**Visit note: corridor and firebreak contractor**

The customer clears power-line corridors and firebreaks on soft, steep ground. His wheeled carriers sink and leave ruts. He needs a tracked forestry mulcher, driven from a cab, that pushes stems over, shreds them from the top down and can winch itself out.

- **Volume:** 40 a year.
- **Transport:** on his low-loader, ready to work with the cutter on: at most 8.5 m long, 3.0 m wide, 3.5 m high and 16.5 t.
- **Ground:** mean pressure at most 45 kPa. It climbs 20° and does 12 km/h on the level. It must keep driving at every corner when one side drops 300 mm.
- **Turning:** within a radius of 6.5 m, cutter included.
- **Cutter:** at least 1.9 m per pass, with its axis able to reach 3.8 m above ground.
- **At the tool:** 2,260 kg payload and 44.9 kN breakout force.
- **Winch:** 89 kN pull, at least 40 m of rope.
- **Power:** a 194 kW diesel and 12 V electrics, as in the rest of his fleet.
- **Driver:** roll-over protection to ISO 8082-1. Steps carry 1,300 N. The stop button must halt travel and cutter even if one switching element sticks.
- **Surroundings:** up to 35 °C, with rain, mud, dust and flying chips. Chips must not choke the cooling.

We are a heavy steel fabricator. At this volume there will be no press tools for single parts, and weld jigs must stay simple enough for one welder to load.

The designer's answer:

## What soft ground asks for

At the 16.5 t limit, 45 kPa needs 162 kN / 45 kPa = 3.6 m² of belt. The design comes to 14.7 t, or 145 kN. On 20°, with 8 % rolling resistance, it needs 145 × (0.342 + 0.075) = 60 kN of pull.

## Choices that shape the machine

| Choice | Taken | Alternative | Why it loses |
|---|---|---|---|
| Running gear | four short belts, hinged frame | two belts, skid-steered | 630 mm belts would be 2.86 m long; turning scrubs 0.6 × 162 × 2.86 / 4 = 69 kNm into the soil |
| Travel drive | one motor, shafts to both axles | four hub motors | a track in the air takes the oil, and more high-pressure lines cross the hinge |
| Cutter carrier | loader arms | low push frame | cannot reach 3.8 m |

## Four triangular track units

Each belt is 630 mm wide with 1,520 mm between idlers, so the four give 3.83 m². The cast drive wheel sits high on the axle hub, and its 17 bars push the belt's inner lugs. A bracket clamped to the axle reaches under the wheel and carries the frame's 80 mm pivot.

The unit pitches ±10°. If the whole 36 kN lands on the long end's idler, a stop peg takes 36.2 × 845 / 352 = 87 kN. The 80 mm peg overhangs by 108 mm: 87 kN × 108 mm / 50 cm³ = 188 MPa, under 60 % of yield. But a full payload at full reach adds 22 × 5.68 / 3.1 = 40 kN to the front axle: 56 kN on one unit means about 290 MPa, before shocks. The front pegs need a larger diameter or a shorter overhang before release. A gas-cushioned ram keeps the belt taut and draws the idler back 70 mm for a belt change.

## Hinge between the frames, roll in the rear axle

The hinge lies midway in the 3,100 mm wheelbase and turns ±45°. Its lugs are 640 mm apart. If a front load lifts the rear half, 72 kN × 1.55 m / 0.64 m puts about 175 kN on each lug.

The front axle is bolted on. The rear axle rolls ±10° on trunnions, so all four belts stay down. The front propeller shaft has one cross 130 mm each side of the hinge axis; each takes half the steering angle, so the front axle turns evenly.

## What each axis needs and gets

- **Travel:** a 160 cc motor through 1.5 × 4 × 6 = 36:1 gives 28.2 kNm at the drive wheels. Over 0.425 m that is 66 kN, against 60.
- **Steering:** swivelling one frame's belts on the spot takes about 0.6 × 72 kN × 1.52 / 4 = 16 kNm. Two 76 mm cylinders give 44 straight and 30 at full lock.
- **Lift:** payload, head and arms at full reach ask 22 kN × 3.13 m + 24 × 3.0 + 8 × 1 = 149 kNm. Two 102 mm cylinders at 248 bar push 405 kN and give 224. At the top it is 115 against 93.
- **Tilt:** 33 kNm needed with payload, at least 59 available.
- **Rotor:** 280 l/min through two 80 cc motors and belts turns it at 1,570 rpm with 890 Nm. The tips, on 550 mm, run at 45 m/s.

## Mulching head and push bar

Fifty-six bolted teeth stand in a spiral on a 320 × 20 tube. The right half lies opposite the left, for balance. The left bearing floats 3 mm for heat and weld tolerance. Overhung-load adaptors keep belt pull off the motors.

The push bar is a 140 × 10 square tube. With 80 kN at mid-span it sees 80 × 2.16 / 4 / 210 cm³ = 205 MPa.

## Pieces, materials and processes

| Family | Material | Process | What that asks of the shape |
|---|---|---|---|
| Frames, arms, brackets | S355, mostly 10–40 mm | laser, brake, welding | ledges for fillet welds |
| Hood, oil tank | S235, mostly 3–4 mm | laser, brake | flat facets, straight bends |
| Pins, trunnion | 42CrMo4 | turned, induction hardened, ground | run-out groove under the head |
| Collars, bosses | S355 | turned, welded on a mandrel | 0.3 mm pin play in arm forks |
| Drive sprocket | cast steel | sand casting | 1.1° draft on the bars |
| Skids, blades, stop pads | wear steel 450 HB | laser; skids bent | simple outlines |
| Pivot and arm bushes | phosphor bronze | turned | thrust lip |
| Exhaust outlet | stainless 304 | sawn tube | mitres instead of bends |

Forty machines a year justify one casting pattern, for the sprocket, and no dies. Axles, gearbox, belts, track wheels, cylinders, pumps, engine, coolers, winch, seat and glazing are bought.

## Keeping chips out and air moving

The cooler stands behind a perforated rear door, and a bulkhead parts its inlet from the engine bay. The 800 mm fan reverses to blow the door clean. A partition in the roof box lets the engine draw outside air, apart from the exhaust.

## Hoses, cables and the stop

Travel and rotor each have a closed oil loop; a third pump feeds the cylinders, fan and winch. Lines cross near the hinge axis in slack bows. The head's hoses hang between the arms. Each channel of the stop button drops one of two relays in series, so if one sticks, the other still cuts valve power and the engine's run signal.

## Building and servicing it

Weld and paint the frames. Hang the rear axle, fit the drive line and pin on the front half. Lower in the power pack, then set on hood and cab. Track units, arms and head follow. Three side doors reach batteries, valves and filters; hatches in the frame sides reach the pumps. A bar locks the hinge and a prop holds the arms.

## Check against the brief

- **Size:** met. About 7.33 m long with the push bar in its travel position, 2.62 m over the wheel studs, 3.15 m high, against 8.5, 3.0 and 3.5.
- **Mass:** met, 14.7 t.
- **Mean ground pressure:** met, 145 / 3.83 = 38 kPa. The front belts press harder with a loaded head; to be weighed.
- **Slope and speed:** the pull with the tool empty is 66 against 60 kN, but the 8 % rolling resistance is assumed, so the climb isn't shown until that is measured on soft ground; a full payload asks 70, which takes the motor's peak pressure. Speed met: 87 rpm × 17 × 157 mm is about 14 km/h.
- **300 mm drop:** met, 2 × 980 × sin 10° = 340 mm.
- **Turning:** met, about 5.6 m at the skids against 6.5.
- **Cut and reach:** met, 2.11 m against 1.9, with the axis at 4.3 m against 3.8. The outer 240 mm of each belt runs on uncut ground.
- **Payload:** lifting met at full reach and at the top; tipping at full lock to be tested.
- **Breakout:** met. Lowered, 405 kN × 0.494 m = 200 kNm against about 179 with the force at the rotor.
- **Winch:** missed on the rope. The drum pulls 89 kN on the first rope layer only, with 46 m of rope. The 12 mm rope's breaking load must be confirmed, but ordinary steel rope of that size breaks at about 90–100 kN, and forestry winches ask for twice the pull, 2 × 89 = 178 kN. Before release it needs a thicker rope of that strength, a winch whose drum holds 40 m of it at the same pull, and a shelf whose room and bolts are checked to suit. The upper shelf bolts see about 80 kN each, well inside M24 class 10.9.
- **Diesel and 12 V:** met, 194 kW at 2,200 rpm and two 12 V batteries in parallel.
- **Roll-over:** to be tested. The four posts alone sway at about 65 kN, so the 6 mm rear wall must carry much of the side load; its share has to be worked out first.
- **Steps:** missed. The hangers meet the cab rail only along its 20 mm edge. If one hanger takes the load, 1,300 N × 0.15 m on 8 × 20 mm gives about 370 MPa, above the yield of S235. Both hangers' roots need a bracket under the rail before release.
- **Stop:** to be tested; the circuit allows for one stuck relay.
- **Cooling at 35 °C in chips:** to be tested, as are seals and electrics in rain, mud and dust.
- **Weld jigs:** not shown. The frames' 20 mm side plates are too heavy to lift by hand, so how one welder loads them must be worked out.

Trade-offs I accept: the rotor at 350 bar takes 163 kW and the fan 14, which leaves at most 17 kW for travel, before pump losses, so it can only creep while mulching. Still open is the rotor's pressure limit: at 90 % pump efficiency the two ask 177 / 0.9 = 197 kW of the engine's 194, so the controller must hold the rotor below 350 bar to leave travel any power. The push bar's relief valves yield at about 48 kN with the head level and 42 kN with it tilted back for travel, below full pull.

What I don't accept is that full dumping draws three of the head's hoses nearly straight. From guide to coupler the case drain is 1.82 m long for a reach of 1.77 m, and the two upper 207 bar hoses 1.88 m for 1.78 m; pressure can shorten those two by some 4 %, or 0.08 m, and a taut hose can tear out of its fitting and spray hot oil. Before release the three must be made long enough to stay slack there under pressure, and their deeper bow checked for snagging on brush. The 400 bar pair is long enough: 1.94 m less 4 % is 1.86 m, for a reach of 1.73 m.

None of the changes needed before release is in the model yet: it still has the 12 mm rope with its present winch and shelf, the 80 mm front pegs, the step hangers without brackets, and the three short hoses.

design.py (build123d, millimetres) builds the pieces and their assembly, and ends with product, the parts list, where each made piece names the folder of its shop programs. Its other words: bodies: what moves as one, the first standing still; joins: how the copies of a body hold; joints: a tree, each at 0 in the pose drawn; stops: copies that meet at the end of a range; loops: pins that close a linkage; couples: gears, screws, belts and cables; cables: drawn only; order: each copy with the way it comes from, and how far; yearly: how many are made in a year; drives: what moves each axis. Part 1 of 8:

FILE: design.py
"""Articulated four-track forestry mulcher with a 194 kW diesel, loader arms and a drum head."""

from functools import cache
from itertools import combinations
from math import acos, asin, atan2, cos, degrees, dist, hypot, pi, radians, sin, tan

from build123d import *


def polar(radius, angle, about=(0, 0)):
    return (about[0] + radius * cos(radians(angle)), about[1] + radius * sin(radians(angle)))


def circle_of(radius, count, start=0, about=(0, 0)):
    return [polar(radius, start + 360 * k / count, about) for k in range(count)]


def grid(us, vs):
    return [(u, v) for u in us for v in vs]


def around(centre, points):
    return [(centre[0] + u, centre[1] + v) for u, v in points]


def sized(points, d):
    return [(u, v, d) for u, v in points]


def window(u0, u1, v0, v1, r):
    return [(u0, v0, r), (u1, v0, r), (u1, v1, r), (u0, v1, r)]


def chamfered(u0, u1, v0, v1, c):
    return [(u0 + c, v0), (u1 - c, v0), (u1, v0 + c), (u1, v1 - c), (u1 - c, v1), (u0 + c, v1), (u0, v1 - c), (u0, v0 + c)]


def both(half):
    return (-half, half)


# ---- Main axes. x to the right, y forward, z up; the origin lies on the floor under the rear axle.
WIDTH, LENGTH, HEIGHT = 2590, 7300, 3150
WHEELBASE, AXLE_Z = 3100, 810
HINGE_Y = WHEELBASE / 2
STEER, ROLL, PITCH = 45, 10, 10  # degrees each way
SIDES = (1, -1)  # right, left
X, Y, Z = Vector(1, 0, 0), Vector(0, 1, 0), Vector(0, 0, 1)
CUT = Mode.SUBTRACT

# ---- Fits and standard parts
PRESS, RUN, LOOSE = 0.06, 0.1, 0.3  # on the diameter: bush in its seat, pin in its bush, anything in a cut hole
FORK_PLAY = 0.3  # of a pin in a welded fork, whose eyes are bored first and held in line by a mandrel for welding
LEAD = 1  # lead-in chamfers
RELIEF = 3  # round-bottomed run-out for the grinding wheel under a pin's head
BUSH_LIP = 4.5
PIN_FLAT, PIN_STOP = 3, (20, 30, 8)  # a pin's head has a flat this far outside its shank, against a welded block
CLEAR = {3: 3.4, 6: 6.6, 8: 9, 10: 11, 12: 13.5, 16: 17.5, 20: 22, 24: 26}  # clearance holes, ISO 273
COARSE = {3: 0.5, 6: 1, 8: 1.25, 10: 1.5, 12: 1.75, 16: 2, 20: 2.5, 24: 3}
HEX_HEAD = {6: (10, 4), 8: (13, 5.3), 10: (16, 6.4), 12: (18, 7.5), 16: (24, 10), 20: (30, 12.5), 24: (36, 15)}  # ISO 4017
NUT_HEIGHT = {8: 6.8, 10: 8.4, 12: 10.8, 16: 14.8, 20: 18, 24: 21.5}  # ISO 4032
SOCKET_HEAD = {3: (5.5, 2.5), 6: (10, 5), 8: (13, 6), 10: (16, 8), 12: (18, 10), 16: (24, 14), 20: (30, 17)}  # ISO 4762
DOWEL = (25, 50)  # ISO 2338, in reamed holes

# ---- Track units: x outboard from the belt's middle, y from the hub, the long end toward -y
BELT_W, CARCASS, TREAD_H = 630, 35, 45
TRACK_X = (WIDTH - BELT_W) / 2
BELT_T = CARCASS + TREAD_H
IDLER_R, ROLLER_R, DRIVE_R = 220, 130, 425
IDLER_Y, ROLLER_Y = (-860, 660), (-330, 250)
IDLER_Z, ROLLER_Z = BELT_T + IDLER_R, BELT_T + ROLLER_R
TREAD_PITCHES, TREAD_START, TREAD_DRAFT = 16, 69, 10
TREAD_BLOCKS = [  # across and along the belt: the back flank and the front flank, each an arc through three points
    ([(-325, 0), (-185, 14), (-66, 96)], [(-84, 122), (-205, 86), (-325, 76)]),
    ([(-246, 153), (-195, 182), (-152, 226)], [(-172, 252), (-210, 236), (-248, 216)]),
    ([(-104, 147), (-30, 153), (10, 212)], [(-8, 242), (-40, 232), (-66, 198)]),
]
LUG_W, LUG_H, LUG_BASE, LUG_TIP = 130, 55, 102, 50  # drive lugs inside the belt
BARS, BAR_D, BAR_L, WHEEL_T, WHEEL_X, DISC_R = 17, 42, 280, 20, 95, 300  # drive wheel
WEB_R, WEB_T, SPOKE_W, SKIRT, CAST_DRAFT = (262, 345), 36, (76, 40), (266, 16), 1.1  # its cast ring; the skirt's inner radius and wall
BAR_SINK = 1.4  # the taut belt's rubber takes up the bars' draft
BAR_R = DRIVE_R - BAR_D / 2 + BAR_SINK
STUDS, STUD_R, STUD_M, HUB_PILOT = 10, 167.5, 22, 281  # ISO 4107 wheel face, 10 x M22 on 335
PIVOT_Z, PIVOT_D, PIVOT_SEAT, PIVOT_BOSS, PIVOT_L, PIVOT_BUSH_L = 290, 80, 95, 130, 150, 55
PIVOT_END = PIVOT_L / 2 + BUSH_LIP + 0.5
TRACK_T, TRACK_GAP = 20, 93
TRACK_FACE = TRACK_GAP / 2 + TRACK_T
PEG_D, PEG_Y, PEG_Z, PAD_T = 80, 375, 392, 20
PAD_Z = PIVOT_Z + PEG_Y * sin(radians(PITCH)) + (PEG_Z - PIVOT_Z) * cos(radians(PITCH)) + PEG_D / 2
PAD_Y = (305, 400)
HANGER_X, HANGER_T, HANGER_TOP, SOCKET_DEPTH, SOCKET_WALL = -175, 40, 655, 100, 25
TONGUE, TONGUE_WALL, TONGUE_Y, TONGUE_PLAY = 90, 8, (-935, -320), 1  # tensioner: it draws the idler back by 70 for a belt change
FORK_FACE = TONGUE / 2 + TRACK_T
GUIDE_Y, GUIDE_L, GUIDE_T, WEAR_PAD, WEAR_PAD_BOLTS = (-525, -475), 210, 20, (80, 200, 12), grid([0], both(60))  # over and under the tongue
RAM_Y, RAM_PIN, RAM_EYE = (-755, -170), 40, 70
RAM_PIN_L, FORK_PIN_L = (2 * face + 0.5 for face in (TRACK_FACE, FORK_FACE))
SPACER_TUBE = (76.1, 8)  # ties the two plates together at each pair of spindles
STUB_SHANK, STUB_COLLAR, STUB_SEAT, STUB_SHOULDER, STUB_END = 60, 80, 50, 85, 165  # wheel spindles, from the frame's face
FIXED_STUBS = [(IDLER_Y[1], IDLER_Z), *grid(ROLLER_Y, [ROLLER_Z])]
WHEEL_FACE, WHEEL_DISC, CAP_D = (15, 243), (231, 243), 82  # the disc lies flush with the tyre, and its nuts stand out
IDLER_STUDS, ROLLER_STUDS = circle_of(100, 10), circle_of(72, 6)
BEAM, CLAMP_T, CLAMP_X, CLAMP_Y = (-125, 55), 25, (400, 715), 150  # the axle's arm from its axis, and the clamp round it; x from the machine's middle
CLAMP_Z = (AXLE_Z + BEAM[0] - CLAMP_T, AXLE_Z + BEAM[1] + CLAMP_T)
CLAMP_BOLTS = grid((515, 645), both(115))
CLAMP_DOWELS = grid((425, 680), [0])  # they take the unit's pull and keep its toe
DOWEL_SLOT = 27  # the inner one stands in a slot of this length along the axle
EAR_REACH, UPPER_EARS, UPPER_EAR_Z = 140, [(402, 435), (463, 566), (594, 690)], 16  # cast on the arm's flanks, along its top and its foot
LOWER_EARS, LOWER_EAR_W, LOWER_EAR_Z = (416, 477, 560, 606), 32, (-110, -77)
GUSSET_Y, GUSSET_T, GUSSET_X, GUSSET_FOOT, STRAP_T = 80, 20, 528, (453, 380), 10  # two gussets and a strap make a box; its foot at the inner end and at the hanger plate
GUSSET_KNEE_X, GUSSET_TOE = 690, (20, 245)  # inside the belt the gussets run on down both sides of the pivot's socket; the toe's width and height
HANGER_FACE, POCKET = TRACK_X + HANGER_X - HANGER_T / 2, (551, 551)  # the inner lower corner of the pocket on each flank, as x and z
POCKET_DEPTH = CLAMP_Y - GUSSET_Y - GUSSET_T / 2

# ---- Axles and drive line: x from the machine's middle, y from the axle
HUB_FACE = TRACK_X + WHEEL_X - WHEEL_T / 2
SUN_R, PLANET_R, PLANET_PIN, GEAR_X = 25, 50, 40, (975, 1045)  # pitch radii
RING_GEAR_R = SUN_R + 2 * PLANET_R
HUB_RATIO = 1 + RING_GEAR_R / SUN_R
CROWN_R, PINION_R = 140, 35
HUB_BEARING_X, HUB_BEARING_W, HUB_BEARING_D = (820, 905), 38, (120, 180)  # taper roller bearings 32024
AXLE_SEAT, AXLE_SEAT_Z, AXLE_BOLTS, AXLE_THREAD = (250, 398), 90, grid((-372, -288, 288, 372), both(110)), 40  # the blocks beside the bowl; the front axle is bolted on by them
AXLE_RECESSES, RECESS_DEPTH = [(304, 346, -110, -16), (258, 278, -77, -16)], 70  # cored into their flanks
JOURNAL_D, JOURNAL_Y, TRUNNION_D, TRUNNION_Y = 140, (231, 282), 90, (-215, -160)
ROLL_BUSH_WALL, BOWL_Y, BOWL_BOLTS = 7.5, -120, grid(both(140), [-148])
SHAFT_D, SPLINE, SPLINE_L = 50, (8, 42, 48, 8), 50  # ISO 14 splines: number, root, tip and width
SAE_C_SPLINE, SAE_C_REACH = (14, 27, 31.2, 3.3), 56  # SAE C shaft end, 14 teeth 12/24; the flanks are drawn straight
CROSS_Y, FORK_BASE, SLEEVE_END = 130, (55, 75), 160  # a cross lies this far on each side of the steering axis, so that both bend alike
PINION_END = 290
TRANSFER_Y, TRANSFER_MODULE, OUTPUT_TEETH, INPUT_TEETH = (620, 800), 8, 30, 20
OUTPUT_R, INPUT_R = TRANSFER_MODULE * OUTPUT_TEETH / 2, TRANSFER_MODULE * INPUT_TEETH / 2
MOTOR_Z = AXLE_Z + OUTPUT_R + INPUT_R
TRANSFER_BOLTS = grid((730, 1050), both(150))  # z, x
SAE_C_PILOT, SAE_C_BOLTS = 127, grid(both(57), both(57))  # SAE C four-bolt pad
SAE_D_PILOT, SAE_D_BOLTS, SAE_D_HALF = 152.4, grid(both(80.8), both(80.8)), 100  # SAE D four-bolt pad
WALL_GAP = 270  # from the steering axis to the end wall of each frame
BEARING_BOLTS = grid(both(55.5), both(55.5))  # flange bearing UCF210

# ---- Rear frame
TAIL_Y, TAIL_T, FRAME_X, FRAME_T = -1250, 30, 475, 20
INSIDE_X = FRAME_X - FRAME_T
DECK_Z, DECK_T, HOOD_END = 1650, 10, 560
CAB_RAIL_Z, KEEL_Z = 1440, 660
REAR_WALL_Y = HINGE_Y - WALL_GAP
BELLY = [(TAIL_Y + TAIL_T, 1158), (-880, 1048), (-560, 968), (-345, 968)]
BELLY_T, HATCH_X, HATCH_V, HATCH_BOLT_V, HATCH_T = 10, 300, (50, 340), 76, 6
HATCH_BOLTS, HATCH_SLOT_X = grid((-228, 0, 228), [HATCH_BOLT_V]), (119, 220)
SHELF_Z, SHELF_T, SHELF_X, SHELF_BOLTS = 1343, 25, 457, grid(both(402), (1218, 1285))
TAIL_TOP = SHELF_Z - SHELF_T - 3
RECESS_Y, RECESS_T, TANK_WALL_Y = -1000, 6, -548
FILLER, FILLER_D, FILLER_CAP = (-620, -950, 1585), 60, 76  # the filler's elbow; its cap lies behind the rear door
ROLL_STOP_Z = AXLE_Z + FRAME_X * tan(radians(ROLL)) + (BEAM[1] + CLAMP_T) / cos(radians(ROLL))
CRADLE_Y, CRADLE_T, CRADLE_TOP, SUMP_NOTCH = (-305, 260), 40, 1130, (160, 1025)
TIE_X, TIE_T, TIE_ARCH, LOCK_HOSE_HOLE = 215, 30, (-190, 150, 800, 1000), (40, 1062)  # two arches over the axle tie the cradle's plates together
TRUNNION_PLATE, TRUNNION_T, TRUNNION_BOLTS, TRUNNION_SEAT = (110, 104), 25, grid(both(69), both(58)), 100
TRUNNION_BOSS, TRUNNION_SPIGOT = (218, 55), 150  # behind the trunnion's plate
CRADLE_SEAT, CRADLE_BUSH_L, CRADLE_JIG = 190, 48, circle_of(86, 3, 90)
PUMP_HATCH, PUMP_HATCH_LAP = (850, 1170, 900, 1330), 35  # in both side plates, to the pumps and the travel motor
PUMP_HATCH_BOLTS = grid((PUMP_HATCH[0] - 18, PUMP_HATCH[1] + 18), (930, 1115, 1300))
# ---- Steering hinge and cylinders
LUG_T, LUG_Z, CLEVIS_T, HINGE_D, HINGE_SEAT, HINGE_BOSS, HINGE_NOSE = 40, (680, 1320), 30, 80, 95, 130, 105
HINGE_FLANGE, HINGE_SCREWS = (150, 15), circle_of(58, 3, 90)
CLEVIS_PLAY, CLEVIS_GAP = (0, 1.5), 2  # under and over the lugs: the lower fork carries the weight, and the upper one floats
CLEVIS_Z = [z + rise for z, play in zip(LUG_Z, CLEVIS_PLAY) for rise in (-LUG_T / 2 - BUSH_LIP - CLEVIS_T / 2 - play, LUG_T / 2 + CLEVIS_GAP + CLEVIS_T / 2)]
STEER_Z, STEER_BASE, STEER_ROD, STEER_PIN, STEER_GAP, STEER_T = 1010, (300, 770), (235, HINGE_Y + 30), 40, 60, 20
STEER_PIN_L = STEER_GAP + 2 * STEER_T + 0.5
HOSE_WINDOW = (1100, 1250)
LOCK_Z, LOCK_Y, LOCK_REACH, LOCK_BAR, LOCK_HOLE = 800, (1220, 1880), 52, (70, 20), 25  # the bar that locks the hinge for service and transport, on the left
# ---- Front frame
FRONT_X, FRONT_WALL_Y, FRONT_KEEL, FRONT_DECK = 345, HINGE_Y + WALL_GAP, 610, 1400
FRONT_IN = FRONT_X - FRAME_T
TOWER_Y, TOWER_GAP, TOWER_FOOT = 2360, 176, 1300
TOWER_T, TOWER_BOX, TOWER_ROOT_R = 10, (2500, 1850), 100  # web and brace close each tower into a box, behind the lift cylinder's eye and under the arm; its front and top
LIFT_PIVOT, LIFT_BASE, ARM_PIN = (2550, 2000), (2580, 1430), 60
NOSE = [(2780, 1330), (3440, 1060), (3440, 940)]
PAD_PLATE_T, VALVE_BOLTS, DECK_WINDOW, LIFT_HOSE_HOLE = 25, grid(both(170), (1620, 1820)), (2090, 2270), (2560, 1130)
LOCK_L = round(dist((FRAME_X, LOCK_Y[0]), (FRONT_X, LOCK_Y[1])), 1)
PROP, PROP_BOLT_V = (90, 70, 8, 640), (130, 580)  # laid over a lift cylinder's rod, it holds the raised arms: width, height, wall, length

# ---- Arms and cylinders, as (y, z) with the arms lowered
KNEE, LIFT_EYE, TILT_PIVOT = (3330, 1440), (3675, 872), (4290, 420)
LIFT_RANGE, TILT_RANGE, HEAD_TILT = (-3, 98), (-75, 15), 10  # the head is carried tilted back, clear of the floor
ARM_X, ARM_GAP, ARM_T, ARM_SEAT, ARM_BOSS = FRONT_X + TOWER_GAP / 2, 124, 15, 75, 120
ARM_BOSS_L = TOWER_GAP - 2 * BUSH_LIP - 3
CROSS_TUBE = (170, 12)
TILT_X, TILT_BASE, TILT_LEVER = 190, polar(1230, 134, TILT_PIVOT), (400, 84)
TILT_EYE = polar(TILT_LEVER[0], TILT_LEVER[1] + HEAD_TILT, TILT_PIVOT)
COLLAR_D, COLLAR_FLANGE = 80, (116, 10)  # every fork has two weld-in collars, which are welded on a mandrel
LONG_PIN_L, SHORT_PIN_L = (gap + 2 * (t + COLLAR_FLANGE[1]) + 0.5 for gap, t in ((TOWER_GAP, FRAME_T), (ARM_GAP, ARM_T)))
BIG_CYLINDER, STEER_CYLINDER, SMALL_CYLINDER = (102, 120, 63, ARM_PIN, 70), (76, 90, 45, STEER_PIN, 62), (50, 62, 30, 30, 75)  # bore, tube, rod, pin, neck
CARRIER_Y, CARRIER_T, CARRIER_X, CARRIER_Z = 120, 25, 570, (-100, 520)  # from the tilt pins, along the head
CARRIER_BOLTS, COUPLER_WINDOW = grid((-296, -70, 70, 296), (-70, 200)), window(*both(75), 290, 450, 25)
CARRIER_DOWELS = grid(both(430), [400])
GUIDE_HOLE = 26  # the left dowel places the head; the right one only guides it onto its bolts, in a hole of this size
HEAD_BOW = (3640, 4090, 550)  # the head's hoses hang between the arms: the bow's rear, front and foot
LIFT_LOOP = (80, 960)  # the lift cylinders' hoses hang under their hole: half the loop's width, and its foot

# ---- Mulching head, as (y, z) from the tilt pins with the head level
HEAD_X, HEAD_T, HEAD_FLOOR = 1070, 20, -360
HEAD_FACE, HEAD_BACK = HEAD_X + HEAD_T, CARRIER_Y + CARRIER_T
ROTOR, ROTOR_D, ROTOR_TUBE, CUT_WIDTH, TOOLS, TOOL_ROWS, TOOL_W = (780, -70), 550, (320, 20), 2110, 56, 7, 50
TOOL_BOLT_R, HOLDER_L = 220, 60
STUB_SCREWS, STUB_PILOT, STUB_FLANGE, ROTOR_BEARING_D, ROTOR_BEARING_BOLTS = circle_of(61, 8, 22.5), 60, 150, 80, circle_of(128, 6)
STUB_HOLE, SPOT_FACE, DISC_JIG, BEARING_FLOAT = 160, (160, 1), circle_of(110, 3), 3  # the left bearing floats, for the rotor's heat and the housing's welds
BALANCE_WEIGHT = (95, 135, 50, 8)  # inner and outer radius, angle, thickness
HEAD_MOTOR, PULLEY_R, PULLEY_X, PULLEY_BORE, KEY, KEY_DEPTH = (400, 440), (112, 125), (1158, 1216), 70, (20, 12, 50), 7.5  # key DIN 6885 A
PULLEY_W, RIB_PITCH, RIBS = 82, 19, 4  # ISO 4183 SPB; PULLEY_X gives the hub
ADAPTOR_L, ADAPTOR_SHAFT, ADAPTOR_KEY, HEAD_MOTOR_L = 140, 50, (14, 3.5), 280  # the adaptor's bearings take the belt's pull off the motor
MOTOR_END = HEAD_FACE - ADAPTOR_L - HEAD_MOTOR_L
BELT_ANGLE = degrees(atan2(HEAD_MOTOR[1] - ROTOR[1], HEAD_MOTOR[0] - ROTOR[0]))
MOTOR_PLATE, MOTOR_PLATE_T, MOTOR_SLIDE, MOTOR_WINDOW = (115, 124), 25, (-35, 20), 78  # along and across the belt: it slides in to fit the belt, and out to tension it
MOTOR_CLAMPS, JACK_BLOCK, JACK_L = grid((-68, 52), both(102)), (50, 32, 20), 90
MOTOR_SLOTS, MOTOR_JIG = around((-sum(MOTOR_SLIDE) / 2, 0), MOTOR_CLAMPS), grid(both(92), both(30))  # the jig holes hold the plate on the mill
JACK_FACE = MOTOR_SLIDE[0] - MOTOR_PLATE[0] - 3
HEAD_DECK_Z = 222
SHELL, SHELL_T = [(HEAD_BACK + HEAD_T, -140), (470, -140), (470, 90), (620, 250), (858, 250)], 8
BLADE_H, BLADE_T, BLADE_V = 44, 15, (95, 62)  # counter blades stand on the shell's slope and under its top, 8 from the teeth
SKID = [(1290, -140), (1080, HEAD_FLOOR), (420, HEAD_FLOOR), (HEAD_BACK, -165)]
RIM, LID_X, LID_T = [(215, -190), (215, 560), (295, 640), (570, 640), (1020, 60), (1020, -345)], 1245, 5
LID_POST_D, LID_POSTS = 25, [(262, 540), (545, 575), (310, -130), (965, -290)]
RIM_NIPPLE_V = 660  # on the rim's slope: each bearing is greased from outside
MOTOR_COVER, MOTOR_COVER_X = [(HEAD_BACK - 4, 490), (HEAD_BACK - 4, 620), (205, 680), (560, 680), (720, 254), (790, 254)], (600, 1040)
COVER_BOLT_X, COVER_BOLT_Z, COVER_BOLT_Y = (650, 990), 530, 765
MANIFOLD_Z, MANIFOLD_BOLTS = 370, grid(both(150), both(70))
COUPLERS = [(-34, -42, 50), (34, -42, 50), (-45, 12, 26), (-45, 50, 26), (0, 12, 26), (0, 50, 36), (45, 12, 26), (45, 50, 26)]  # the upper middle one is the motors' case drain
CURTAIN_Z, CURTAIN_STRIP, CURTAIN_BOLTS, CHAIN_PITCH, CHAINS = -121, (12, 36), (-900, -660, 0, 660, 900), 38, 55
CURTAIN_SLOT = 15  # the middle bolt places the strip; the others stand in slots of this length
LINKS, LINK_WIRE, LINK_PITCH, LINK_W = 6, 10, 35, 34
SMALL_PIN, SMALL_T, SMALL_GAP, SMALL_EYE, SMALL_PIN_L = 30, 15, 28, 22, 58.5  # the eyes are GE 30
SIDE_BOSS, SIDE_BOSS_L, SMALL_BUSH_D, PACKER_T = 60, SMALL_GAP - 1, 38, (SMALL_GAP - HEAD_T) / 2
FLAP_PIVOT, FLAP_BASE, FLAP_CRANK, FLAP_RANGE = (930, 272), (372, 400), (130, 35), (0, 115)  # drawn shut; open, it lies behind the teeth
FLAP_WRAP, FLAP_TAIL, FLAP_BACK, FLAP_SKIRT = 60, (40, 120), (245, -39), (220, -80)  # it wraps its pivot close to the shell's edge; length and angle of its three faces
FLAP_EYE, FLAP_TOP = polar(*FLAP_CRANK, FLAP_PIVOT), polar(FLAP_WRAP, FLAP_BACK[1] + 90, FLAP_PIVOT)
FLAP_PEAK, FLAP_KNEE = polar(-FLAP_WRAP * tan(radians(FLAP_TAIL[1] / 2)), FLAP_BACK[1], FLAP_TOP), polar(*FLAP_BACK, FLAP_TOP)
FLAP = [polar(-dist(FLAP_PEAK, FLAP_TOP) - FLAP_TAIL[0], FLAP_BACK[1] + FLAP_TAIL[1], FLAP_PEAK), FLAP_PEAK, FLAP_KNEE, polar(*FLAP_SKIRT, FLAP_KNEE)]
FLAP_HALF = HEAD_X - PACKER_T - 2 * SMALL_T
PUSH_PIVOT, PUSH_TOP, PUSH_BASE, PUSH_CRANK, PUSH_RANGE = (1050, 740), (1560, 1230), (360, 800), (330, 82), (-20, 35)
PUSH_EYE, ANCHOR_Z = polar(*PUSH_CRANK, PUSH_PIVOT), (650, 700)
FLAP_TUBE, FLAP_T = (76.1, 8), 10
PUSH_TUBE, PUSH_WALL, HORN_X = 140, 10, (-750, -250, 250, 750)

# ---- Hood: a band stands on the deck, and all faces above it lean in
HOOD_T, HOOD_R, BAND_Z, ROOF_Z, ROOF_Y, ROOF_X = 4, 6, 1760, 2703, -700, 375
DOOR_X, HOOD_X, CORNER_Y, BROW = 554, 803, -950, (-1020, 2318)  # brow: y and z of the rear door's top edge
HOOD_LEAN = (HOOD_X - ROOF_X) / (ROOF_Z - BAND_Z)
BROW_X = HOOD_X - HOOD_LEAN * (BROW[1] - BAND_Z)
VENT_D, VENT_PITCH, VENT_RISE, DOOR_GAP = 16, 30.3, 22, 5
LATCH_V, LATCH_CUT, LATCH_FLANGE, HANDLE_U, HANDLE_V = 100, (47, 52), (63, 68), (-254, -76), 62  # on the door's slope, from the band
LATCH_NOSE, LATCH_TRAVEL = 38, 16
DOOR_TABS, TAB_L, TAB_NOTCH, DOOR_OPEN = (211, 375), 33, 14, 80  # two flat strips of the upper hood cover the door's hinges, which lie inside
DOOR_PIVOT, HINGE_EYE, HINGE_ARM_T, DOOR_LUG_T, SHOULDER = (52, 20), 13, 15, 10, 12  # below the brow and behind the door's face; a shoulder screw is each hinge's pin
HINGE_BEAM, HINGE_BEAM_AT, BEAM_PLATE, BEAM_PLATE_T = (40, 40, 4), (-965, 2180), (-40, 10, 420, 580), 10  # across the hood, on plates behind the brow's bolts
LAMP_X, LAMP_V, LAMP_SCREWS, TOP_LAMP_V = 290, 131, grid(both(54), [101]), 432  # on the upper hood, from the brow
LAMP_OVAL, LAMP_SLOTS = (204, 96), ((4, 26), (34, 44))
CAMERA_V, CAMERA_BOLTS, CAMERA_HAT, CAMERA_SCREWS = (215, 372), grid(both(63), (235, 353)), (41, 36, 80), grid(both(20), [250])
SERVICE_DOORS = [(1, -400, 660), (1, 280, 860), (-1, 280, 860)]  # to batteries, valves and filters: the side, y, and the hinges' way up the slope
SERVICE_HALF, SERVICE_V, SERVICE_LAP, SERVICE_KNOB, SERVICE_HINGE = 230, (-600, -30), (20, 40), -620, 160  # the opening, from the hinges; the door's lap at its sides and its foot
SERVICE_STAY = (208, -165)  # the gas spring's eye on the door
INTAKE_SLOTS, DECK_SLOT = ((25, 125), range(70, 409, 26), 16), 24  # more air for the cooler, through the hood's sides and the deck
DECK_SLOTS = [*grid([*range(-400, -39, 40), *range(40, 401, 40)], [(-1225, -1140)]), *grid(range(-320, 121, 40), [(-1120, -1020)])]
BROW_BOLTS, DOOR_NOTCH, DOOR_STEP = grid([-15], (505, 560)), (15, 9), (32, 12)  # on the hood's sides; in the middle and at the ends of the door's top edge
BULKHEAD_Y, BULKHEAD_GAP, BULKHEAD_NOTCH, BULKHEAD_HOLE = -815, 8, (675, 1695), (345, 2522, 36)  # it parts the cooler's inlet from the engine bay
RIVET_NUT_D, RIVET_NUT_L, COVER_T = 13, 16, 3  # M10 threads in sheet
STAY_X, STAY_FOOT_Y, STAY_V, STAY_PIN, STAY_EYE, STAY_LUG = 520, -1150, 410, 8, 12, (26, 12)  # gas springs; the lug's height and thickness
HOOD_BOLT_Y, HOOD_BOLT_Z, HOOD_LUG_T = (-880, 120), 1700, 12
ROOF_OPENING = (-287, 285, -520, 340)
BOX_Y, BOX_REAR_Z, BOX_RIGHT, BOX_LEFT = (-660, 380), 2886, 322, (-384, -568)  # the box on the roof
BOX_BOLTS = grid(both(245), (BOX_Y[0] - 18, BOX_Y[1] + 22))
FLAT_HINGE, HINGE_RISE, HINGE_R, LID_GAP, LID_OPEN = (60, 22), 9, 6, 2, 110  # weld-on hinges with a stop: length and leaf; the axis lies over the skin, beside the lid's edge
GRILLE_U, GRILLE_V, GRILLE_SLOTS, GRILLE_PITCH, GRILLE_HINGE_V = (-290, 312), (45, 1040), 18, 30, (426, 686)
GRILLE_KNOBS = grid([GRILLE_U[1] - 18], (300, 760))
VENT_U, VENT_DROP, VENT_FLANGE, VENT_HINGE_U = (15, 1060), 125, 62, (317, 874)  # the air cleaner's inlet panel, along and below the box's left edge
VENT_FIELD, VENT_BOLTS = (125, 815, 30, 102), grid((390, 920), [-38])
PARTITION_X, INTAKE, INTAKE_D, INTAKE_SEAL, INTAKE_GAP = -292, (100, 2900), 125, (170, 14), 10  # a wall keeps the hot air from the engine's inlet, which lies at this y and z
EXHAUST_D, EXHAUST_WALL, EXHAUST_START, EXHAUST_MOUTH = 100, 4, (170, -220, 2825), (20, -28)  # the mouth's mitre and bevel
EXHAUST = [(202, 0), (120, 53), (60, 14)]  # three mitred tubes: length and rise
EXHAUST_HOLE, EXHAUST_FLANGE, EXHAUST_BOLTS = EXHAUST_D + 34, (200, 20), circle_of(84, 4, 45, EXHAUST_START[1:])
RISER, RISER_SECTION, RISER_BOLTS, GUARD_T = ((405, -690, 2714), (630, 565, 2990)), (40, 50, 4), (55, 370, 680), 5
RISER_END_BOLT, RISER_BUSH, RISER_LUG_T = round(dist(*RISER)) - 45, (40, 25, 22), 10  # its front end leans on the cab's post through rubber
RIB_Y, RIB_TOP, RIB_T = -625, 2695, 8  # behind the guard's heel
# ---- Corner boxes and winch shelf
CORNER_BOX_X, CORNER_BOX_END, CORNER_BOX_Z, CORNER_BOX_T, CORNER_BOLTS = 483, -560, (1317, 1637), 6, grid([521], (1409, 1605))
SHELF_Y, SHELF_RIB_X, WINCH_BOLTS = (-1425, -1010), (-278, 0, 278), grid(both(404), range(-1395, -1079, 105))
SHELF_PLUG, SHELF_SCREW, RECESS_BOLT, DRAIN_SLIT = (-241, 1239, 40), (372, 1303), (-1205, 1624), (402, 5, 15, 125)  # the slits drain the winch's recess
DRUM, DRUM_X, DRUM_R, ROPE_R = (-1235, 1432), (-112, 266), 84, 77
FAIRLEAD_Y, FAIRLEAD_T, FAIRLEAD_Z, FAIRLEAD_BOLTS, FAIRLEAD_PIN = -1350, 8, (1350, 1358, 1502, 1516), grid((-184, 351), (1364, 1392, 1465)), 16
STANDING_D, STANDING_X, STANDING_Y, LYING_D, LYING_Y, LYING_Z = 42, (-138, 306), -1412, 32, -1375, (1386, 1468)  # its rollers
LYING_X = (STANDING_X[0] + STANDING_D / 2, STANDING_X[1] - STANDING_D / 2)
LOOP_D, LOOP_BEND = 25, 38
LOOP = [(FRAME_X + LOOP_D / 2, TAIL_Y + 110, 1292), (FRAME_X + LOOP_D / 2, TAIL_Y - FRAME_T - LOOP_D / 2, 1292),
        (FRAME_X + LOOP_D / 2, TAIL_Y - FRAME_T - LOOP_D / 2, 1167), (398, TAIL_Y - FRAME_T - LOOP_D / 2, 1167)]
CHAIN_Y, CHAIN = -1445, [(-219, 1397), (-202, 1356), (-186, 1315), (-166, 1276), (-126, 1258), (-84, 1246)]  # where the links meet, as x and z
HOOK_X, HOOK_Z = -49, 1277

# ---- Cab: its sides lean in
CAB_Y, CAB_X, CAB_FLOOR, CAB_TOP, CAB_LEAN, CAB_T, CAB_SKIN, PANE_T = (600, 1850), 802, 1520, 3015, 7.5, 10, 4, 12
POST, POST_WALL, WALL_SET, REAR_SKIN = 70, 5, 30, 6
POST_L = (CAB_TOP - CAB_FLOOR) / cos(radians(CAB_LEAN))
BAY = (CAB_Y[0] + POST, CAB_Y[1] - POST)
BAY_H = (CAB_TOP - CAB_FLOOR - 2 * POST_WALL * (1 - sin(radians(CAB_LEAN)))) / cos(radians(CAB_LEAN)) + 2 * POST_WALL - POST  # the side rails' outer corners touch the roof
CAB_SILL, CAB_SILL_X = (60, 100, 6), 755  # a ring of tubes on the floor ties the posts' feet together and leads a roll-over into the mounts
SILL_TOP = CAB_FLOOR + CAB_SILL[1]
CAB_ROOF_X, ESCAPE, ESCAPE_BOLTS = 650, (250, 950, 1500), grid(both(280), (920, 1530))
ESCAPE_OPENING, ESCAPE_OUTLINE = (window(*both(ESCAPE[0] + lap), ESCAPE[1] - lap, ESCAPE[2] + lap, 40) for lap in (0, 55))
RAIL_X, RAIL_END, ISOLATOR_D, ISOLATOR_H, CAB_FEET = (400, 810), 1720, 120, 50, grid([680], (710, 1650))
MOUNT_BLOCK, MOUNT_HOLE, REBOUND_PAD = 90, 60, (100, 25)  # a through-bolt and a catch washer hold the cab if the rubber tears
RAIL_GUSSET_Y, OUTRIGGER_Y, OUTRIGGER_ANGLE, OUTRIGGER = (610, 790), 1260, 63, (380, 280, 110)  # length, and depth at its root and tip
SIDE_WINDOW, FRONT_WINDOW = (BAY[0] + 215, BAY[1] - 90, 380, BAY_H - 90), (CAB_FLOOR + 250, CAB_TOP - POST - 80)
PANE_LAP, PANE_HOLE, GASKET_T, SCREEN_INSET = 50, 16, 4, POST + 70  # the panes float in oversize holes, for they grow more than the steel
PANE_GRIP = PANE_T + GASKET_T
GRAB_RAIL, POST_RAIL, DOOR_RAIL = [(-250, 0, 0), (-250, 0, 70), (250, 0, 70), (250, 0, 0)], (1000, 46), (1200, 280)
VISOR, VISOR_T, FRONT_LAMP, LAMP_CABLE_HOLE = (620, 160), 6, (420, 2893), (420, 2931)  # two lamps light the head from under the roof's front
HATCH_SEAL_T, HATCH_RISE, DOOR_SEAL, FLANGE_DEPTH = 4, 3.2, (25, 16), 17.5  # the wing nuts squeeze the hatch's seal by 20 %, and the door its hollow one by 28 %
CAB_STAY_U, CAB_STAY_V, STAY_POST = (BAY[1] - 648, BAY[1] - 188), BAY_H - 55, (20, 55 - STAY_EYE / 2)
CAB_LATCH, CAB_HINGE_V, CAB_DOOR_OPEN, DOOR_HINGE_L, KNUCKLE = (BAY[0] + 88, 520), (330, 1150), 95, 166, 22
SEAT_Y, SEAT_BOLTS, CLIMATE, CLIMATE_BOLTS = 1120, grid(both(170), both(170)), (-530, 1040), grid(both(100), both(245))
LOOM_HOLE, HOSE_HOLE = (300, 730), (-280, 730)
BOARD, BOARD_SIZE, BOARD_T, BOARD_CORNER, BOARD_HOLE_D = (-420, 2050), (160, 100), 1.6, 3, 3.2  # on the rear wall, seen from the seat
BOARD_HOLES, SPACER_H, BOARD_COVER = grid(both(74), both(44)), 10, (92, 50, 118)
CONTROLLER, CONTROLLER_BOLTS, MODEM, MODEM_BOLTS = (-420, 1800), grid(both(110), both(60)), (420, 2050), grid(both(70), [0])
LADDER_Y, LADDER_T, LADDER_X, TREAD_Z, STEP_Z = (604, 1246), 8, 1013, 1365, 600
STEP_LOOP = [(960, y, z) for y, z in ((990, TREAD_Z - 5), (990, STEP_Z), (1215, STEP_Z), (1215, TREAD_Z - 5))]
RUNG_Z, RUNG, RUNG_TEETH = (645, 990), (110, 30, 4), 14  # two serrated steps, 345 apart like the tread

CRANK_Z, BLOCK_Y, FLYWHEEL_FACE, SAE_3_PILOT, SAE_3_BOLTS = 1340, (-400, 440), 540, 409.6, circle_of(214.3, 12, 15)  # SAE 3 flywheel housing
ENGINE_FEET, BRACKET_Z = grid([380], (-330, 340)), 1240
PUMPS = [(570, 790, 240), (800, 1010, 230), (1020, 1200, 180)]  # travel, tool and work pump: from, to, across
CAN, AIR_CLEANER, TURBO_X = (130, 2660, 260), (-155, 2680, 250), 280  # x, z, diameter
ENGINE_FILTERS, ENGINE_FILTER_Z = grid([-290], (230, 350)), (1900, 2100)  # on a high head, behind the left service door
COOLER_Y, RADIATOR, OIL_COOLER = (-925, -850, -740, -700), [(540, DECK_Z), (540, 2240), (435, 2480)], (510, 2300)  # oil and charge air cooler, radiator and shroud, one behind the other
COOLER_FOOT, COOLER_BOLTS, FAN_Z, FAN_D = 595, grid(both(572), (-875, -765)), 2068, 800
OIL_INLETS = [(-490, COOLER_Y[3], z) for z in (1790, 1850, 1910)]
OIL_TANK_X, OIL_TANK_Y, OIL_TANK_TOP, OIL_FLOOR_T, OIL_TANK_BOLTS = (-385, -765), (-500, 460), 2250, 6, grid((-520, -740), (-525, 485))
OIL_FILTER, FILTER_BOLTS, SUCTION, SUCTION_PIPE = (-490, 285), grid([0], both(62)), grid([-420], (200, -100)), (55, 5, 50)
BATTERIES, BATTERY_BOLTS, SWITCH, SWITCH_BOLTS = [(610, -340), (610, 80)], grid([0], both(185)), (640, -660), grid(both(55), [0])
REAR_VALVE, REAR_VALVE_BOLTS, FUEL_PICKUP, ALARM, ALARM_BOLTS, WINCH_HOSE_HOLE = (600, 420), grid(both(80), both(100)), (380, -630), (250, -1090), grid(both(65), [0]), (-400, -1090)
UREA_X, UREA_Y, UREA_Z, UREA_BOLTS, UREA_HOLE = 935, (210, 540), (1684, 1912), grid([918], (1712, 1756)), (375, 1730)


# ======== Features ========
def mirrored(right):
    """A symmetric outline from its right half."""
    return [*right, *[(-u, *rest) for u, *rest in reversed(right) if u]]


def contour(points):
    """A face through (u, v) corners; a third number rounds that corner."""
    with BuildSketch() as sketch:
        Polygon(*[p[:2] for p in points], align=None)
        for u, v, *radius in points:
            if radius and radius[0]:
                fillet(sketch.vertices().sort_by_distance((u, v, 0))[0], radius[0])
    return sketch.sketch


def wrap(*wheels):
    """The face inside a belt that runs anticlockwise round (u, v, radius) wheels."""
    ways = [atan2(b[1] - a[1], b[0] - a[0]) - acos((a[2] - b[2]) / dist(a[:2], b[:2])) for a, b in zip(wheels, (*wheels[1:], wheels[0]))]
    with BuildSketch() as sketch:
        with BuildLine():
            for k, (u, v, r) in enumerate(wheels):
                on, turn, ahead = degrees(ways[k - 1]), degrees(ways[k] - ways[k - 1]) % 360, wheels[(k + 1) % len(wheels)]
                ThreePointArc(*[polar(r, on + turn * part, (u, v)) for part in (0, 0.5, 1)])
                Line(polar(r, on + turn, (u, v)), polar(ahead[2], on + turn, ahead))
        make_face()
    return sketch.sketch


def prism(plane, outline, start, end, mode=Mode.ADD):
    """Extrudes an outline or a face from start to end along the plane's normal."""
    with BuildSketch(plane.offset(min(start, end))) as sketch:
        add(contour(outline) if isinstance(outline, (list, tuple)) else outline)
    extrude(sketch.sketch, abs(end - start), dir=plane.z_dir, mode=mode)


def block(x, y, z, r=0, mode=Mode.ADD):
    """A block between the limits in x, y and z, with its upright edges rounded by r."""
    prism(Plane.XY, window(*sorted(x), *sorted(y), r), *z, mode)


def rod(d, start, end, mode=Mode.ADD):
    """A round boss, or with CUT a hole, from start to end."""
    way = Vector(end) - Vector(start)
    with Locations(Plane(start, z_dir=way)):
        Cylinder(d / 2, way.length, align=(Align.CENTER, Align.CENTER, Align.MIN), mode=mode)


def rounds(plane, points, d, start, end, mode=Mode.ADD):
    """A pattern of round bosses, or with CUT of holes, along the plane's normal."""
    with BuildSketch(plane.offset(min(start, end))) as sketch:
        with Locations(*points):
            Circle(d / 2)
    extrude(sketch.sketch, abs(end - start), dir=plane.z_dir, mode=mode)


def hexagons(plane, points, flats, start, end, mode=Mode.ADD):
    with BuildSketch(plane.offset(min(start, end))) as sketch:
        with Locations(*points):
            RegularPolygon(flats / 2, 6, major_radius=False)
    extrude(sketch.sketch, abs(end - start), dir=plane.z_dir, mode=mode)


def spun(profile, plane=Plane.XY, mode=Mode.ADD):
    """Revolves a profile of (radius, height) corners about the plane's normal."""
    with BuildSketch(Plane(plane.origin, plane.x_dir, -plane.y_dir)) as sketch:
        add(contour(profile))
    revolve(sketch.sketch, Axis(plane.origin, plane.z_dir), mode=mode)


def plate(plane, t, outline, holes=(), windows=()):
    """A cut plate of thickness t about the plane, with (u, v, d) holes and windows."""
    with BuildPart() as part:
        with BuildSketch(plane):
            add(contour(outline) if isinstance(outline, (list, tuple)) else outline)
            for d in {hole[2] for hole in holes}:
                with Locations(*[hole[:2] for hole in holes if hole[2] == d]):
                    Circle(d / 2, mode=CUT)
            for opening in windows:
                add(contour(opening) if isinstance(opening, (list, tuple)) else opening, mode=CUT)
        extrude(amount=t / 2, both=True)
    return part.part


def turned(profile):
    """A round piece about z from its (radius, height) corners."""
    with BuildPart() as part:
        spun(profile)
    return part.part


def openings(plane, holes=(), windows=()):
    """The rims of (u, v, d) holes and of windows on a face of a folded sheet."""
    rims = [Wire.make_circle(d / 2, Plane(plane.from_local_coords((u, v, 0)), z_dir=plane.z_dir)) for u, v, d in holes]
    return rims + [plane * (contour(w) if isinstance(w, (list, tuple)) else w).face().outer_wire() for w in windows]


def folded(facets, t, radius, cuts=None, neighbours=()):
    """A bent sheet from its flat facets, each a list of corners that run anticlockwise as seen from outside.
    The metal lies inside, two facets that share an edge get a bend, and cuts gives each facet's openings by its number.
    An edge that is shared with one of the neighbours stands back, so that the two sheets meet inside and leave a vee for the weld."""
    count, facets = len(facets), [[Vector(p) for p in facet] for facet in (*facets, *neighbours)]
    faces = [Face(Wire.make_polygon(facet)) for facet in facets[:count]]
    normals = [sum((p.cross(q) for p, q in zip(f, f[1:] + f[:1])), Vector()).normalized() for f in facets]
    bends = []
    for a, b in combinations(range(len(facets)), 2):
        for p, q in zip(facets[a], facets[a][1:] + facets[a][:1]):
            if a < count and p in facets[b] and q in facets[b]:
                way, angle = (q - p).normalized(), normals[a].get_angle(normals[b])
                convex = normals[a].cross(normals[b]).dot(way) > 0
                setback = (radius * (b < count) + t * convex) * tan(radians(angle / 2))
                inward = {a: normals[a].cross(way), b: way.cross(normals[b])}
                for k in (a, b)[:1 + (b < count)]:
                    strip = Plane((p + q) / 2, way, normals[k]) * Rectangle((q - p).length + 2 * radius + 4 * t, 2 * setback)
                    faces[k] = (faces[k] - strip).faces().sort_by(SortBy.AREA)[-1]
                if b < count:
                    bends.append((a, b, p, way, angle, convex, setback, inward))
    with BuildPart() as part:
        for a, b, p, way, angle, convex, setback, inward in bends:
            spans = [sorted((Vector(v) - p).dot(way) for v in faces[k].vertices() if abs((Vector(v) - p).dot(inward[k]) - setback) < 0.001) for k in (a, b)]
            low, high = (p + inward[a] * setback + way * s for s in (max(s[0] for s in spans), min(s[-1] for s in spans)))
            edge = Face(Wire.make_polygon([low, high, high - normals[a] * t, low - normals[a] * t]))
            centre = low - normals[a] * (radius + t if convex else -radius)
            revolve(edge, Axis(centre, way if convex else -way), angle)
        for k, face in enumerate(faces):
            extrude(Face(face.outer_wire(), (cuts or {}).get(k, [])), t, dir=-normals[k])
    return part.part


def facet_plane(facet):
    """The plane of a facet: its origin is the first corner, and u runs along the first edge."""
    a, b, c = (Vector(p) for p in facet[:3])
    return Plane(a, b - a, (b - a).cross(c - b))


def other_side(facet):
    return [(-x, y, z) for x, y, z in reversed(facet)]


def other_hand(piece):
    with BuildPart() as part:
        add(piece)
        mirror(about=Plane.YZ, mode=Mode.REPLACE)
    return part.part


def staggered(outline, pitch, rise, start=(0, 0)):
    """Centres in staggered rows, on a lattice through start, within a convex anticlockwise outline."""
    inside = lambda u, v: all((b[0] - a[0]) * (v - a[1]) - (b[1] - a[1]) * (u - a[0]) > -0.001 for a, b in zip(outline, (*outline[1:], outline[0])))
    lattice = [(start[0] + (i + j % 2 / 2) * pitch, start[1] + j * rise) for j in range(-40, 41) for i in range(-50, 51)]
    return [p for p in lattice if inside(*p)]


def channel(section, x0, x1):
    """Facets that run from x0 to x1 through a section of (y, z) corners; outside is on the left of the section's way."""
    return [[(x0, *a), (x1, *a), (x1, *b), (x0, *b)] for a, b in zip(section, section[1:])]


def hat(half, high, flange, t, span):
    """The facets of a top-hat section that runs along y."""
    section = [(-flange, t), (-half, t), (-half, high), (half, high), (half, t), (flange, t)]
    return [[(x0, span[0], z0), (x1, span[0], z1), (x1, span[1], z1), (x0, span[1], z0)] for (x0, z0), (x1, z1) in zip(section, section[1:])]


def slope(a, b):
    """The plane of such a facet: u is x, and v runs from a toward b."""
    return Plane((0, *a), X, X.cross(Vector(0, b[0] - a[0], b[1] - a[1])))


def length_of(section, length):
    """A sawn length of a section, along z from 0."""
    with BuildPart() as part:
        prism(Plane.XY, section, 0, length)
    return part.part


def sawn(section, length, start=0, end=0, bevel=0):
    """Such a length with the mitres of its two ends, and the bevel of its far end."""
    with BuildPart() as part:
        prism(Plane.XY, section, -200, length + 200)
        for z, mitre, lean, keep in ((0, start, 0, Keep.TOP), (length, end, bevel, Keep.BOTTOM)):
            split(bisect_by=Plane((0, 0, z), z_dir=(-tan(radians(mitre)), -tan(radians(lean)), 1)), keep=keep)
    return part.part


def pipe(d, wall):
    with BuildSketch() as sketch:
        Circle(d / 2)
        if wall:
            Circle(d / 2 - wall, mode=CUT)
    return sketch.sketch


def box_tube(w, h, wall):
    with BuildSketch() as sketch:
        RectangleRounded(w, h, 2 * wall)
        RectangleRounded(w - 2 * wall, h - 2 * wall, wall, mode=CUT)
    return sketch.sketch


def joined(*faces):
    with BuildSketch() as sketch:
        add(faces)
    return sketch.sketch


def at(origin, way, x_dir=None):
    """The place whose z axis points that way."""
    return Plane(origin=origin, x_dir=x_dir, z_dir=way).location


def placed(piece, places):
    return [place * piece for place in places]


FRONT_VIEW = Plane((0, 0, 0), Z, Y)  # u is z, v is x, the normal points forward


# ======== Standard parts ========
def hex_head(m, z0, z1):
    flats = HEX_HEAD[m][0]
    hexagons(Plane.XY, [(0, 0)], flats, z0, z1)
    spun([(flats / 2, z1), (flats, z1 - flats / 2), (flats, z1)], mode=CUT)


@cache
def make_hex_bolt(m, length, washer=None):
    """ISO 4017; washer gives the diameter and thickness of a captive one."""
    seat = washer[1] if washer else 0
    with BuildPart() as part:
        hex_head(m, seat, seat + HEX_HEAD[m][1])
        if washer:
            rod(washer[0], (0, 0, 0), (0, 0, seat))
        spun([(0, 0), (m / 2, 0), (m / 2, 0.6 - length), (m / 2 - 0.6, -length), (0, -length)])
    return part.part


@cache
def make_socket_screw(m, length):
    """ISO 4762."""
    head, key = SOCKET_HEAD[m]
    with BuildPart() as part:
        spun([(0, m), (head / 2 - m / 10, m), (head / 2, 0.9 * m), (head / 2, 0), (m / 2, 0), (m / 2, -length), (0, -length)])
        hexagons(Plane.XY, [(0, 0)], key, 0.45 * m, m, CUT)
    return part.part


@cache
def make_nut(m):
    """ISO 4032."""
    with BuildPart() as part:
        hex_head(m, 0, NUT_HEIGHT[m])
        rod(m, (0, 0, 0), (0, 0, NUT_HEIGHT[m]), CUT)
    return part.part


def make_dowel():
    """ISO 2338."""
    r, length, lead = DOWEL[0] / 2, DOWEL[1], DOWEL[0] / 10
    return turned([(0, 0), (r - lead, 0), (r, lead), (r, length - lead), (r - lead, length), (0, length)])


def flanged_bush(bore, seat, length):
    """A bronze bush with a thrust lip on z = 0; it reaches down into its seat."""
    inner, outer, lip = bore / 2, (seat + PRESS) / 2, seat / 2 + 7
    return turned([(inner + LEAD, BUSH_LIP), (lip, BUSH_LIP), (lip, 0), (outer, 0), (outer, 2 - length), (outer - 0.7, -length),
                   (inner + LEAD, -length), (inner, LEAD - length), (inner, BUSH_LIP - LEAD)])


def bush_boss(outer, seat, length):
    """A weld-in boss about z = 0 with a seat for a journal or two bushes."""
    r, bore, end = outer / 2, seat / 2, length / 2
    return turned([(bore + LEAD, end), (r - LEAD, end), (r, end - LEAD), (r, LEAD - end), (r - LEAD, -end), (bore + LEAD, -end), (bore, LEAD - end), (bore, end - LEAD)])


def greased_boss(outer, seat, length):
    """Such a boss with a nipple's hole toward -x, which feeds the gap between its bushes."""
    with BuildPart() as part:
        add(bush_boss(outer, seat, length))
        rod(8, (0, 0, 0), (-outer, 0, 0), CUT)
    return part.part

def tapped_end(m, depth, z):
    """The profile of a tapped hole in an end face at z, drilled three pitches deeper."""
    core, floor = (m - COARSE[m]) / 2, z + depth + 3 * COARSE[m]
    return [(m / 2, z), (m / 2, z + depth), (core, z + depth), (core, floor), (0, floor + core * tan(radians(20)))]


def relief_groove(r):
    """Cuts the run-out into a shank of radius r under a head at z = 0."""
    with BuildSketch(Plane.XZ) as groove:
        with Locations((r + RELIEF / 2, -RELIEF / 2)):
            SlotOverall(2 * RELIEF, RELIEF)
    revolve(groove.sketch, Axis.Z, mode=CUT)


def headed_pin(d, length, head, m, flat=False, play=RUN):
    """A pin whose head stands on z = 0, with a tapped end for its retaining bolt; a flat toward -x keeps it from turning."""
    r = (d - play) / 2
    with BuildPart() as part:
        spun([(0, head[1]), (head[0] / 2 - LEAD, head[1]), (head[0] / 2, head[1] - LEAD), (head[0] / 2, 0), (r, 0), (r, 2.5 - length), (r - LEAD, -length),
              *tapped_end(m, 2 * m, -length)])
        relief_groove(r)
        if flat:
            block((-head[0], -d / 2 - PIN_FLAT), both(head[0]), (0, head[1]), mode=CUT)
    return part.part


def make_pin_stop():
    return plate(Plane.XY.offset(PIN_STOP[2] / 2), PIN_STOP[2], window(-PIN_STOP[0], 0, *both(PIN_STOP[1] / 2), 3))


def make_cover_bolt(length=20):
    return make_hex_bolt(10, length, (24, 2))


def cylinder_barrel(size, stroke, eye_width):
    """The tube of a hydraulic cylinder along z from its eye, with both ports and its load-holding valve toward -y."""
    bore, outer, piston_rod, pin, neck = size
    eye, end = 0.9 * pin, neck + 20 + stroke + 1.1 * bore
    with BuildPart() as part:
        rod(2 * eye, (-eye_width / 2, 0, 0), (eye_width / 2, 0, 0))
        block(both(min(eye_width, outer) / 2 - 2), both(0.7 * eye), (0, neck))
        spun([(0, neck), (outer / 2 - 3, neck), (outer / 2, neck + 3), (outer / 2, end - 3), (outer / 2 - 3, end), (0, end)])
        block(both(bore / 4), (-outer / 2 - bore / 4, 0), (neck + 0.9 * bore, neck + 1.7 * bore), 3)
        rod(bore / 6, (0, -outer / 2 - bore / 8, neck + bore), (0, -outer / 2 - bore / 8, end - 0.7 * bore))
        block(both(bore / 6), (-outer / 2 - bore / 4, 0), (end - 0.9 * bore, end - 0.6 * bore), 3)
        rod(bore + 0.1, (0, 0, neck + 20), (0, 0, end - 0.6 * bore), CUT)
        rod(piston_rod + 0.1, (0, 0, end - bore), (0, 0, end), CUT)
        rod(pin, (-eye_width, 0, 0), (eye_width, 0, 0), CUT)
    return part.part


def cylinder_rod(size, closed, eye_width):
    """The rod with its piston, down z from its eye; closed is the least distance between the two eyes."""
    bore, outer, piston_rod, pin, neck = size
    foot, eye = neck + 20 - closed, 0.9 * pin
    with BuildPart() as part:
        rod(2 * eye, (-eye_width / 2, 0, 0), (eye_width / 2, 0, 0))
        block(both(min(eye_width, piston_rod) / 2 - 2), both(min(0.7 * eye, piston_rod / 2 - 2)), (-neck, 0))
        spun([(0, -neck), (piston_rod / 2, -neck), (piston_rod / 2, foot + bore / 2), (bore / 2, foot + bore / 2), (bore / 2, foot), (0, foot)])
        rod(pin, (-eye_width, 0, 0), (eye_width, 0, 0), CUT)
    return part.part


def travel_of(base, eye, pivot, swing):
    """The closed length and the stroke of a cylinder whose rod eye swings about a pivot, with 2 to spare at each end."""
    angle = degrees(atan2(eye[1] - pivot[1], eye[0] - pivot[0]))
    short, long = sorted(dist(base, polar(dist(eye, pivot), angle + turn, pivot)) for turn in swing)
    return round(short - 2), round(long - short + 4)


def between(base, eye, axis):
    """The places of a cylinder's barrel and of its rod."""
    return [at(p, Vector(eye) - Vector(base), axis) for p in (base, eye)]


# ======== Track units ========
def belt_wheels(way, grow=0):
    short, long = sorted(way * y for y in IDLER_Y)
    return (short, IDLER_Z, IDLER_R + grow), (long, IDLER_Z, IDLER_R + grow), (0, AXLE_Z, DRIVE_R + grow)


def belt_stations(way, start, count, reach=0):
    """Planes at even steps along the belt's inner face, from the foot of its rear slope: x across, z outward.
    Round a wheel they lie lower, so that a flat block of that reach stays within the tread."""
    wheels = belt_wheels(way)
    runs = []
    for a, b, c in ((0, 2, 1), (2, 1, 0), (1, 0, 2)):
        (span, heading), (_, onward) = [((dist(p[:2], q[:2]) ** 2 - (q[2] - p[2]) ** 2) ** 0.5, atan2(q[1] - p[1], q[0] - p[0]) + asin((q[2] - p[2]) / dist(p[:2], q[:2])))
                                        for p, q in ((wheels[a], wheels[b]), (wheels[b], wheels[c]))]
        runs.append((wheels[a], wheels[b], span, heading, (heading - onward) % (2 * pi) * wheels[b][2]))
    loop = sum(run[2] + run[4] for run in runs)
    if start is None:  # a gap between two lugs lies over the hub
        start = runs[0][2] + runs[0][3] * DRIVE_R + loop / count / 2
    stations = []
    for k in range(count):
        s = (start + k * loop / count) % loop
        for first, second, span, heading, arc in runs:
            if 0 <= s < span + arc:
                wheel, angle, ahead = (first, heading, s) if s < span else (second, heading - (s - span) / second[2], 0)
                outward = Vector(0, -sin(angle), cos(angle))
                radius = wheel[2] if s < span else ((wheel[2] + BELT_T) ** 2 - reach ** 2) ** 0.5 - BELT_T
                stations.append(Plane(Vector(0, *wheel[:2]) + outward * radius + outward.cross(X) * ahead, X, outward))
            s -= span + arc
    return stations


def tread_block(back, front, hand):
    """One tread block, wider at its root, and where its middle lies along the belt."""
    middle, height = (back[0][1] + front[0][1]) / 2, TREAD_H + CARCASS / 2
    with BuildPart() as part:
        with BuildSketch(Plane.XY.offset(BELT_T - height)):
            with BuildLine():
                flanks = [ThreePointArc(*[(hand * x, s - middle) for x, s in flank]) for flank in (back, front)]
                Line(flanks[0] @ 1, flanks[1] @ 0)
                Line(flanks[1] @ 1, flanks[0] @ 0)
            make_face()
            offset(amount=height * tan(radians(TREAD_DRAFT)), kind=Kind.INTERSECTION)
        extrude(amount=height, taper=TREAD_DRAFT)
        block(both(BELT_W / 2 - 1), both(BELT_W), both(BELT_W), mode=Mode.INTERSECT)
    return part.part, middle


@cache
def make_belt(way, hand):
    """An endless rubber track as it lies round its wheels; its two rows of blocks are staggered by half a pitch."""
    half_pitch = 2 * pi * DRIVE_R / BARS
    with BuildPart() as lug:
        prism(Plane.YZ, mirrored([(LUG_BASE / 2, CARCASS / 4), (LUG_TIP / 2, -LUG_H)]), *both(LUG_W / 2))
    blocks = [station * lug.part for station in belt_stations(way, None, 2 * TREAD_PITCHES)]
    for back, front in TREAD_BLOCKS:
        for row, shift in ((hand, 0), (-hand, half_pitch)):
            shape, middle = tread_block(back, front, row)
            blocks += [station * shape for station in belt_stations(way, TREAD_START + middle + shift, TREAD_PITCHES, back[-1][1] - back[0][1])]
    with BuildPart() as part:
        prism(Plane.YZ, wrap(*belt_wheels(way, CARCASS)), *both(BELT_W / 2))
        prism(Plane.YZ, wrap(*belt_wheels(way)), *both(BELT_W / 2), CUT)
        add(blocks)
    return part.part


def make_drive_disc():
    return plate(Plane.YZ, WHEEL_T, pipe(2 * DISC_R, 0), [(0, 0, HUB_PILOT + LOOSE), *sized(circle_of(STUD_R, STUDS, 90), STUD_M + 2)])
